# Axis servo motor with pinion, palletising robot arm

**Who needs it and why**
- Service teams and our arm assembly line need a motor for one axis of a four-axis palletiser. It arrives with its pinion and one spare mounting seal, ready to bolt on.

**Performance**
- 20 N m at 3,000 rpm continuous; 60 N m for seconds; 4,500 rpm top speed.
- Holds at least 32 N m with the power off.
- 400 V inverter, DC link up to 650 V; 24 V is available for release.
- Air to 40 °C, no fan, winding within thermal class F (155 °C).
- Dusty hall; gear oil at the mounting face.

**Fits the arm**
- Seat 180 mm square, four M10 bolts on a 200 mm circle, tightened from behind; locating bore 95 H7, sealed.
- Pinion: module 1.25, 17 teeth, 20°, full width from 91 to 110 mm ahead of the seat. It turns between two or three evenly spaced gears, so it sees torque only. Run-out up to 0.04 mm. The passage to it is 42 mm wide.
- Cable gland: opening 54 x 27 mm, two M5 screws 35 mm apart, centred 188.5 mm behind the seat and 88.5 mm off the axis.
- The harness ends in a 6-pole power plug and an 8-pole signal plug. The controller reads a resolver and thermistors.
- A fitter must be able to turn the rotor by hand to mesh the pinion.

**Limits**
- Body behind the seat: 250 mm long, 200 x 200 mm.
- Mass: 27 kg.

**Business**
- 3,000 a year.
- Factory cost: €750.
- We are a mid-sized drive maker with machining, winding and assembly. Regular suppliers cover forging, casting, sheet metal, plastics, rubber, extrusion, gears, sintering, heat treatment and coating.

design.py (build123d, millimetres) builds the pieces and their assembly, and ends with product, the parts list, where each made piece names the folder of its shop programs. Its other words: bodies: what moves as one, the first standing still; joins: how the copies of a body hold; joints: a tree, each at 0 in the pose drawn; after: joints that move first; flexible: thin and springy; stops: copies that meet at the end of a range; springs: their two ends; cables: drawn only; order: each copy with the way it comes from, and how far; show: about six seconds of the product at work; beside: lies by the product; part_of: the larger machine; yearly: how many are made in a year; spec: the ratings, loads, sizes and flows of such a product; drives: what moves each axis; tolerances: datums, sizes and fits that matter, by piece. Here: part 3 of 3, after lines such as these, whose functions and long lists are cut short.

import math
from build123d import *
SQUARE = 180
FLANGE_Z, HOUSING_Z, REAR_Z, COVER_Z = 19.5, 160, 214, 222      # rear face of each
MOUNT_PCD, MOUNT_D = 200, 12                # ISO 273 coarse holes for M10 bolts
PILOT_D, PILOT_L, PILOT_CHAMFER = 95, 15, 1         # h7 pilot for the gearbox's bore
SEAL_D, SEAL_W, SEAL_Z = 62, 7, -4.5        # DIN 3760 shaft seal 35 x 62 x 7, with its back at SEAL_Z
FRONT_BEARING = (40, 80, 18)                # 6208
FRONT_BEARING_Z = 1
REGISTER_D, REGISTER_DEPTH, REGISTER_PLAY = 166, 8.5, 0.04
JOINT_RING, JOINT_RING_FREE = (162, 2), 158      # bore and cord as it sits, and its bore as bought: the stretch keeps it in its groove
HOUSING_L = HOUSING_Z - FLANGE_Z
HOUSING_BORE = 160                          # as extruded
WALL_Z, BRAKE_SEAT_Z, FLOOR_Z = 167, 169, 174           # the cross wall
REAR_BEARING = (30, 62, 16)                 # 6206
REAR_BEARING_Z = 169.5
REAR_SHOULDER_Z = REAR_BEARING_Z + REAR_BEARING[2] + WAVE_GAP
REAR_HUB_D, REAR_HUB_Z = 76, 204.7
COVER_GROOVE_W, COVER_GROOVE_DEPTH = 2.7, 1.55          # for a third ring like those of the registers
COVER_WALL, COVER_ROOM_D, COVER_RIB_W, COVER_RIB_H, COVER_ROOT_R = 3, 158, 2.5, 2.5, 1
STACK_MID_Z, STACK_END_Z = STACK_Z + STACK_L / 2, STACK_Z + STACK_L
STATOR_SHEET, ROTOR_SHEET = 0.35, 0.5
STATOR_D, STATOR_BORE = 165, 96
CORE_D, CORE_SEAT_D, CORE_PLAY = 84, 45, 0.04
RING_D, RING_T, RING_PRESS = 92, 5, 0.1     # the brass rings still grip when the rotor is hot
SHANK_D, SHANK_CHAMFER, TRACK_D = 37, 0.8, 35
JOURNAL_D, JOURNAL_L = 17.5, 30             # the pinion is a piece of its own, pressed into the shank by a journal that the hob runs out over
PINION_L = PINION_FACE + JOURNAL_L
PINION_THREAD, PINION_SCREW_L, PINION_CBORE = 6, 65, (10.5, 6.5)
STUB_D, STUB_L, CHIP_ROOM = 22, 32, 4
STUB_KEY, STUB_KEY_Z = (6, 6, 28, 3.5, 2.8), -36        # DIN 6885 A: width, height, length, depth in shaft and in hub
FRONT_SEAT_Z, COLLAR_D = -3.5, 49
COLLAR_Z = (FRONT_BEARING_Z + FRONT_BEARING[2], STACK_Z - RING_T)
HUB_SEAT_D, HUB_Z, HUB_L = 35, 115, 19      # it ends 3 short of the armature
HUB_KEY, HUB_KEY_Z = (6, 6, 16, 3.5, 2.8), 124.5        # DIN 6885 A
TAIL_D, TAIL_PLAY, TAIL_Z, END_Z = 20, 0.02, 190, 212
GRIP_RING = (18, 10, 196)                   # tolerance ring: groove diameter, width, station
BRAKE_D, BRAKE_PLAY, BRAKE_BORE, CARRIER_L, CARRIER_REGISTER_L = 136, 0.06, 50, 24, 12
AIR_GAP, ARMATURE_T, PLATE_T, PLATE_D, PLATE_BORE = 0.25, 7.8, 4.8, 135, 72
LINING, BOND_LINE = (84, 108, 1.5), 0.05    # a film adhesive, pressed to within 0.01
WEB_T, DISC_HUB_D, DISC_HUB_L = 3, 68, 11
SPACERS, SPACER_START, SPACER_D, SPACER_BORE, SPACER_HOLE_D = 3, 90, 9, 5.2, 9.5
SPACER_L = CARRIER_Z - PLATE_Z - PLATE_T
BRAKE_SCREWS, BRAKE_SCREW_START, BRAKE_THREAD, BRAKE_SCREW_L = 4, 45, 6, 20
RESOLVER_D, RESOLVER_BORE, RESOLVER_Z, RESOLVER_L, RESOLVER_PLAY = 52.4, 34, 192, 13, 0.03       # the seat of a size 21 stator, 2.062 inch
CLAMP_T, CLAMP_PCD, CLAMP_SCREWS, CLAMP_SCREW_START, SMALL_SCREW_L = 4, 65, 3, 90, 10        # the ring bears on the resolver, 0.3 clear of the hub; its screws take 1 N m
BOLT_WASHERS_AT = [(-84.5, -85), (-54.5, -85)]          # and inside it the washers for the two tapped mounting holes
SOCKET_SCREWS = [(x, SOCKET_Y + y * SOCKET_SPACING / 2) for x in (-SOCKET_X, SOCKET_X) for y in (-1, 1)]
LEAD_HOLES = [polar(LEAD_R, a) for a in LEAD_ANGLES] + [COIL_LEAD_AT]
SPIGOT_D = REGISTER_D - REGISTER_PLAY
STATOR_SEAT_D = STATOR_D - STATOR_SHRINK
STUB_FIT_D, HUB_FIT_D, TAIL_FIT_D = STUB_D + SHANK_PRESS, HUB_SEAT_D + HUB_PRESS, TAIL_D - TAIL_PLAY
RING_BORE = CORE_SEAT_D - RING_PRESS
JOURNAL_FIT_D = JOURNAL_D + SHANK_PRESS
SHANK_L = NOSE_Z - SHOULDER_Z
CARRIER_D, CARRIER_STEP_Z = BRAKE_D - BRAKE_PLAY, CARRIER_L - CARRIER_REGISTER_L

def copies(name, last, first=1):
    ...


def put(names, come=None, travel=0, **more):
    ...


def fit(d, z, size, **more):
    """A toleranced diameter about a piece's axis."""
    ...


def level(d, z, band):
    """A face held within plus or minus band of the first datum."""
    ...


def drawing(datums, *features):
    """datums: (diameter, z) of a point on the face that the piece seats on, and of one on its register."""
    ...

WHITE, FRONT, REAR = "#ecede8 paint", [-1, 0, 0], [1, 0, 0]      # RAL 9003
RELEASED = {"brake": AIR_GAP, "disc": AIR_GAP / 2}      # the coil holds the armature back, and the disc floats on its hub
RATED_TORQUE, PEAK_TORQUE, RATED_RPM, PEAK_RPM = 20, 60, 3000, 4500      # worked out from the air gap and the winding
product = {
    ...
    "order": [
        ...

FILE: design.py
        put(copies("Housing screw", 8, 5), REAR, 75),
        put(copies("Brake screw", BRAKE_SCREWS), REAR, 60),
        put(copies("Lead grommet", len(LEAD_HOLES)), REAR, 55),
        put(["Resolver stator-1", "Resolver rotor-1"], REAR, 35),
        put("Resolver clamp-1", REAR, 15),      # the stator is turned to the rotor's field before its screws are tightened
        put(["Power socket-1", "Signal socket-1", "Earth terminal-1"], REAR, 40),
        put("Earth washer-1", REAR, 40),
        put([*copies("Small screw", CLAMP_SCREWS + len(SOCKET_SCREWS)), "Earth screw-1"], REAR, 45),
        put("@cover", REAR, 10),
        put(copies("Cover screw", 4), REAR, 25),
        put("Pilot O-ring-1", FRONT, 110),
        put("Pilot O-ring-2", [0, 0, 1], 20),
        put(copies("Bolt washer", len(BOLT_WASHERS_AT)), [0, 0, 1], 20),
    ],
    "beside": ["Pilot O-ring-2", *copies("Bolt washer", len(BOLT_WASHERS_AT))],
    "show": [{"move": RELEASED, "seconds": 0.4}, {"move": {"shaft": 720}, "seconds": 2.4}, {"move": {"shaft": -360}, "seconds": 2.8}, {"move": {"brake": 0, "disc": 0}, "seconds": 0.4}],
    # From the front bearing, the levels of flange, housings and shaft hold the wave washer's gap and the resolver's rotor in its stator within 0.18.
    "tolerances": {
        "Front flange": drawing(
            [(SQUARE - 6, FLANGE_Z), (PILOT_D, -2)], fit(PILOT_D, -2, "h7"), fit(FRONT_BEARING[1], FRONT_BEARING_Z + 2, "H7", position=0.02, ra=0.8),
            fit(SPIGOT_D, FLANGE_Z + 1, "h7", position=0.03), fit(SEAL_D, SEAL_Z - 2, "H8"), level(FRONT_BEARING[1] - 4, FRONT_BEARING_Z, 0.03), level(PILOT_D + 20, 0, 0.05)),
        "Main housing": drawing(
            [(SQUARE - 6, 0), (REGISTER_D, 4)], fit(REGISTER_D, 4, "H7"), fit(REGISTER_D, HOUSING_L - 4, "H7", position=0.04),
            fit(STATOR_SEAT_D, STACK_MID_Z - FLANGE_Z, "H7", position=0.03), level(SQUARE - 6, HOUSING_L, 0.05), level(HOUSING_BORE + 2, STACK_END_Z - FLANGE_Z, 0.1)),
        "Rear housing": drawing(
            [(SQUARE - 6, 0), (SPIGOT_D, -1)], fit(SPIGOT_D, -1, "h7"), fit(REAR_BEARING[1], REAR_BEARING_Z - HOUSING_Z + 2, "H7", position=0.02, ra=0.8),
            fit(RESOLVER_D, RESOLVER_Z - HOUSING_Z + 2, "H7", position=0.03), fit(BRAKE_D, BRAKE_SEAT_Z - HOUSING_Z - 1, "H7", position=0.03),
            *[level(d, z - HOUSING_Z, 0.05) for d, z in ((BRAKE_D - 20, BRAKE_SEAT_Z), (REAR_BEARING[1] - 6, REAR_SHOULDER_Z), (RESOLVER_D - 2, RESOLVER_Z), (REAR_HUB_D - 2, REAR_HUB_Z))]),
        "Rotor shaft": drawing(
            [(COLLAR_D - 4, COLLAR_Z[0]), (FRONT_BEARING[0], FRONT_BEARING_Z + 2)],
            fit(FRONT_BEARING[0], FRONT_BEARING_Z + 2, [0, 0.013], ra=0.4), fit(REAR_BEARING[0], REAR_BEARING_Z + 2, [0, 0.011], position=0.015, ra=0.4),     # up to k5
            fit(TRACK_D, SEAL_Z - 2, "h9", position=0.03, ra=0.4), fit(STUB_FIT_D, STUB_KEY_Z, "h5", position=0.013, ra=0.4), fit(CORE_SEAT_D, STACK_MID_Z, "h6", position=0.02),
            fit(HUB_FIT_D, HUB_KEY_Z, "h6", position=0.02), fit(TAIL_FIT_D, TAIL_Z + 2, "h6", position=0.015), fit(GRIP_RING[0], GRIP_RING[2] + 2, "h9"),
            level(REAR_BEARING[0] + 2, REAR_BEARING_Z, 0.05), level(TAIL_D + 3, TAIL_Z, 0.05), level(HUB_SEAT_D + 4, HUB_Z, 0.1)),
        # with the stub, these take up to 0.03 of the teeth's run-out, to which bearings and rear seat add 0.022
        "Pinion shank": drawing([(SHANK_D - 6, SHANK_L), (STUB_D, SHANK_L - 10)], fit(STUB_D, SHANK_L - 10, "H6", ra=0.4), fit(JOURNAL_D, 10, "H6", position=0.008, ra=0.4)),
        "Pinion": drawing([(PINION_CBORE[0] + 3, 0), (JOURNAL_FIT_D, PINION_L - 10)], fit(JOURNAL_FIT_D, PINION_L - 10, "h5", position=0.009, ra=0.4)),
        "Stator lamination": drawing([(STATOR_D - 6, 0)], fit(STATOR_D, STATOR_SHEET / 2, [0, 0.12])),
        "Rotor lamination": drawing([(CORE_D - 6, 0)], fit(CORE_SEAT_D + CORE_PLAY, ROTOR_SHEET / 2, "H10")),
        "Balance ring": drawing([(RING_D - 6, 0)], fit(RING_BORE, RING_T / 2, "H7")),
        "Cover": drawing([(COVER_ROOM_D + 2, 0)], level(JOINT_RING[0] + COVER_GROOVE_W, COVER_GROOVE_DEPTH, 0.1)),
        "Brake hub": drawing([(HUB_SEAT_D + 8, 0)], fit(HUB_SEAT_D, HUB_L / 2, "H7"), level(HUB_SEAT_D + 8, HUB_L, 0.05)),
        "Coil carrier": drawing([(CARRIER_D - 6, CARRIER_L)], fit(CARRIER_D, CARRIER_L - 2, "h7"), level(BRAKE_BORE + 10, 0, 0.05)),
        # these three, as coated, with the two linings and their bond lines hold the air gap between 0.13 and 0.37
        "Brake armature": drawing([(LINING[0], 0)], level(LINING[0], ARMATURE_T, 0.02)),
        "Brake disc": drawing([(LINING[1] - 4, 0)], level(LINING[1] - 4, -WEB_T, 0.02)),
        "Brake spacer": drawing([(SPACER_D - 2, 0)], level(SPACER_D - 2, SPACER_L, 0.02)),
    },
    "spec": {"size": [330, 180, 180], "grams": 23820, "mates": [["Front flange-1", f"PCD {MOUNT_PCD}"]], "loads": [{"joint": "shaft", "newton_metres": PEAK_TORQUE}],
             "volts": 400, "watts": round(RATED_TORQUE * RATED_RPM * math.pi / 30, -2), "rpm": PEAK_RPM},
}
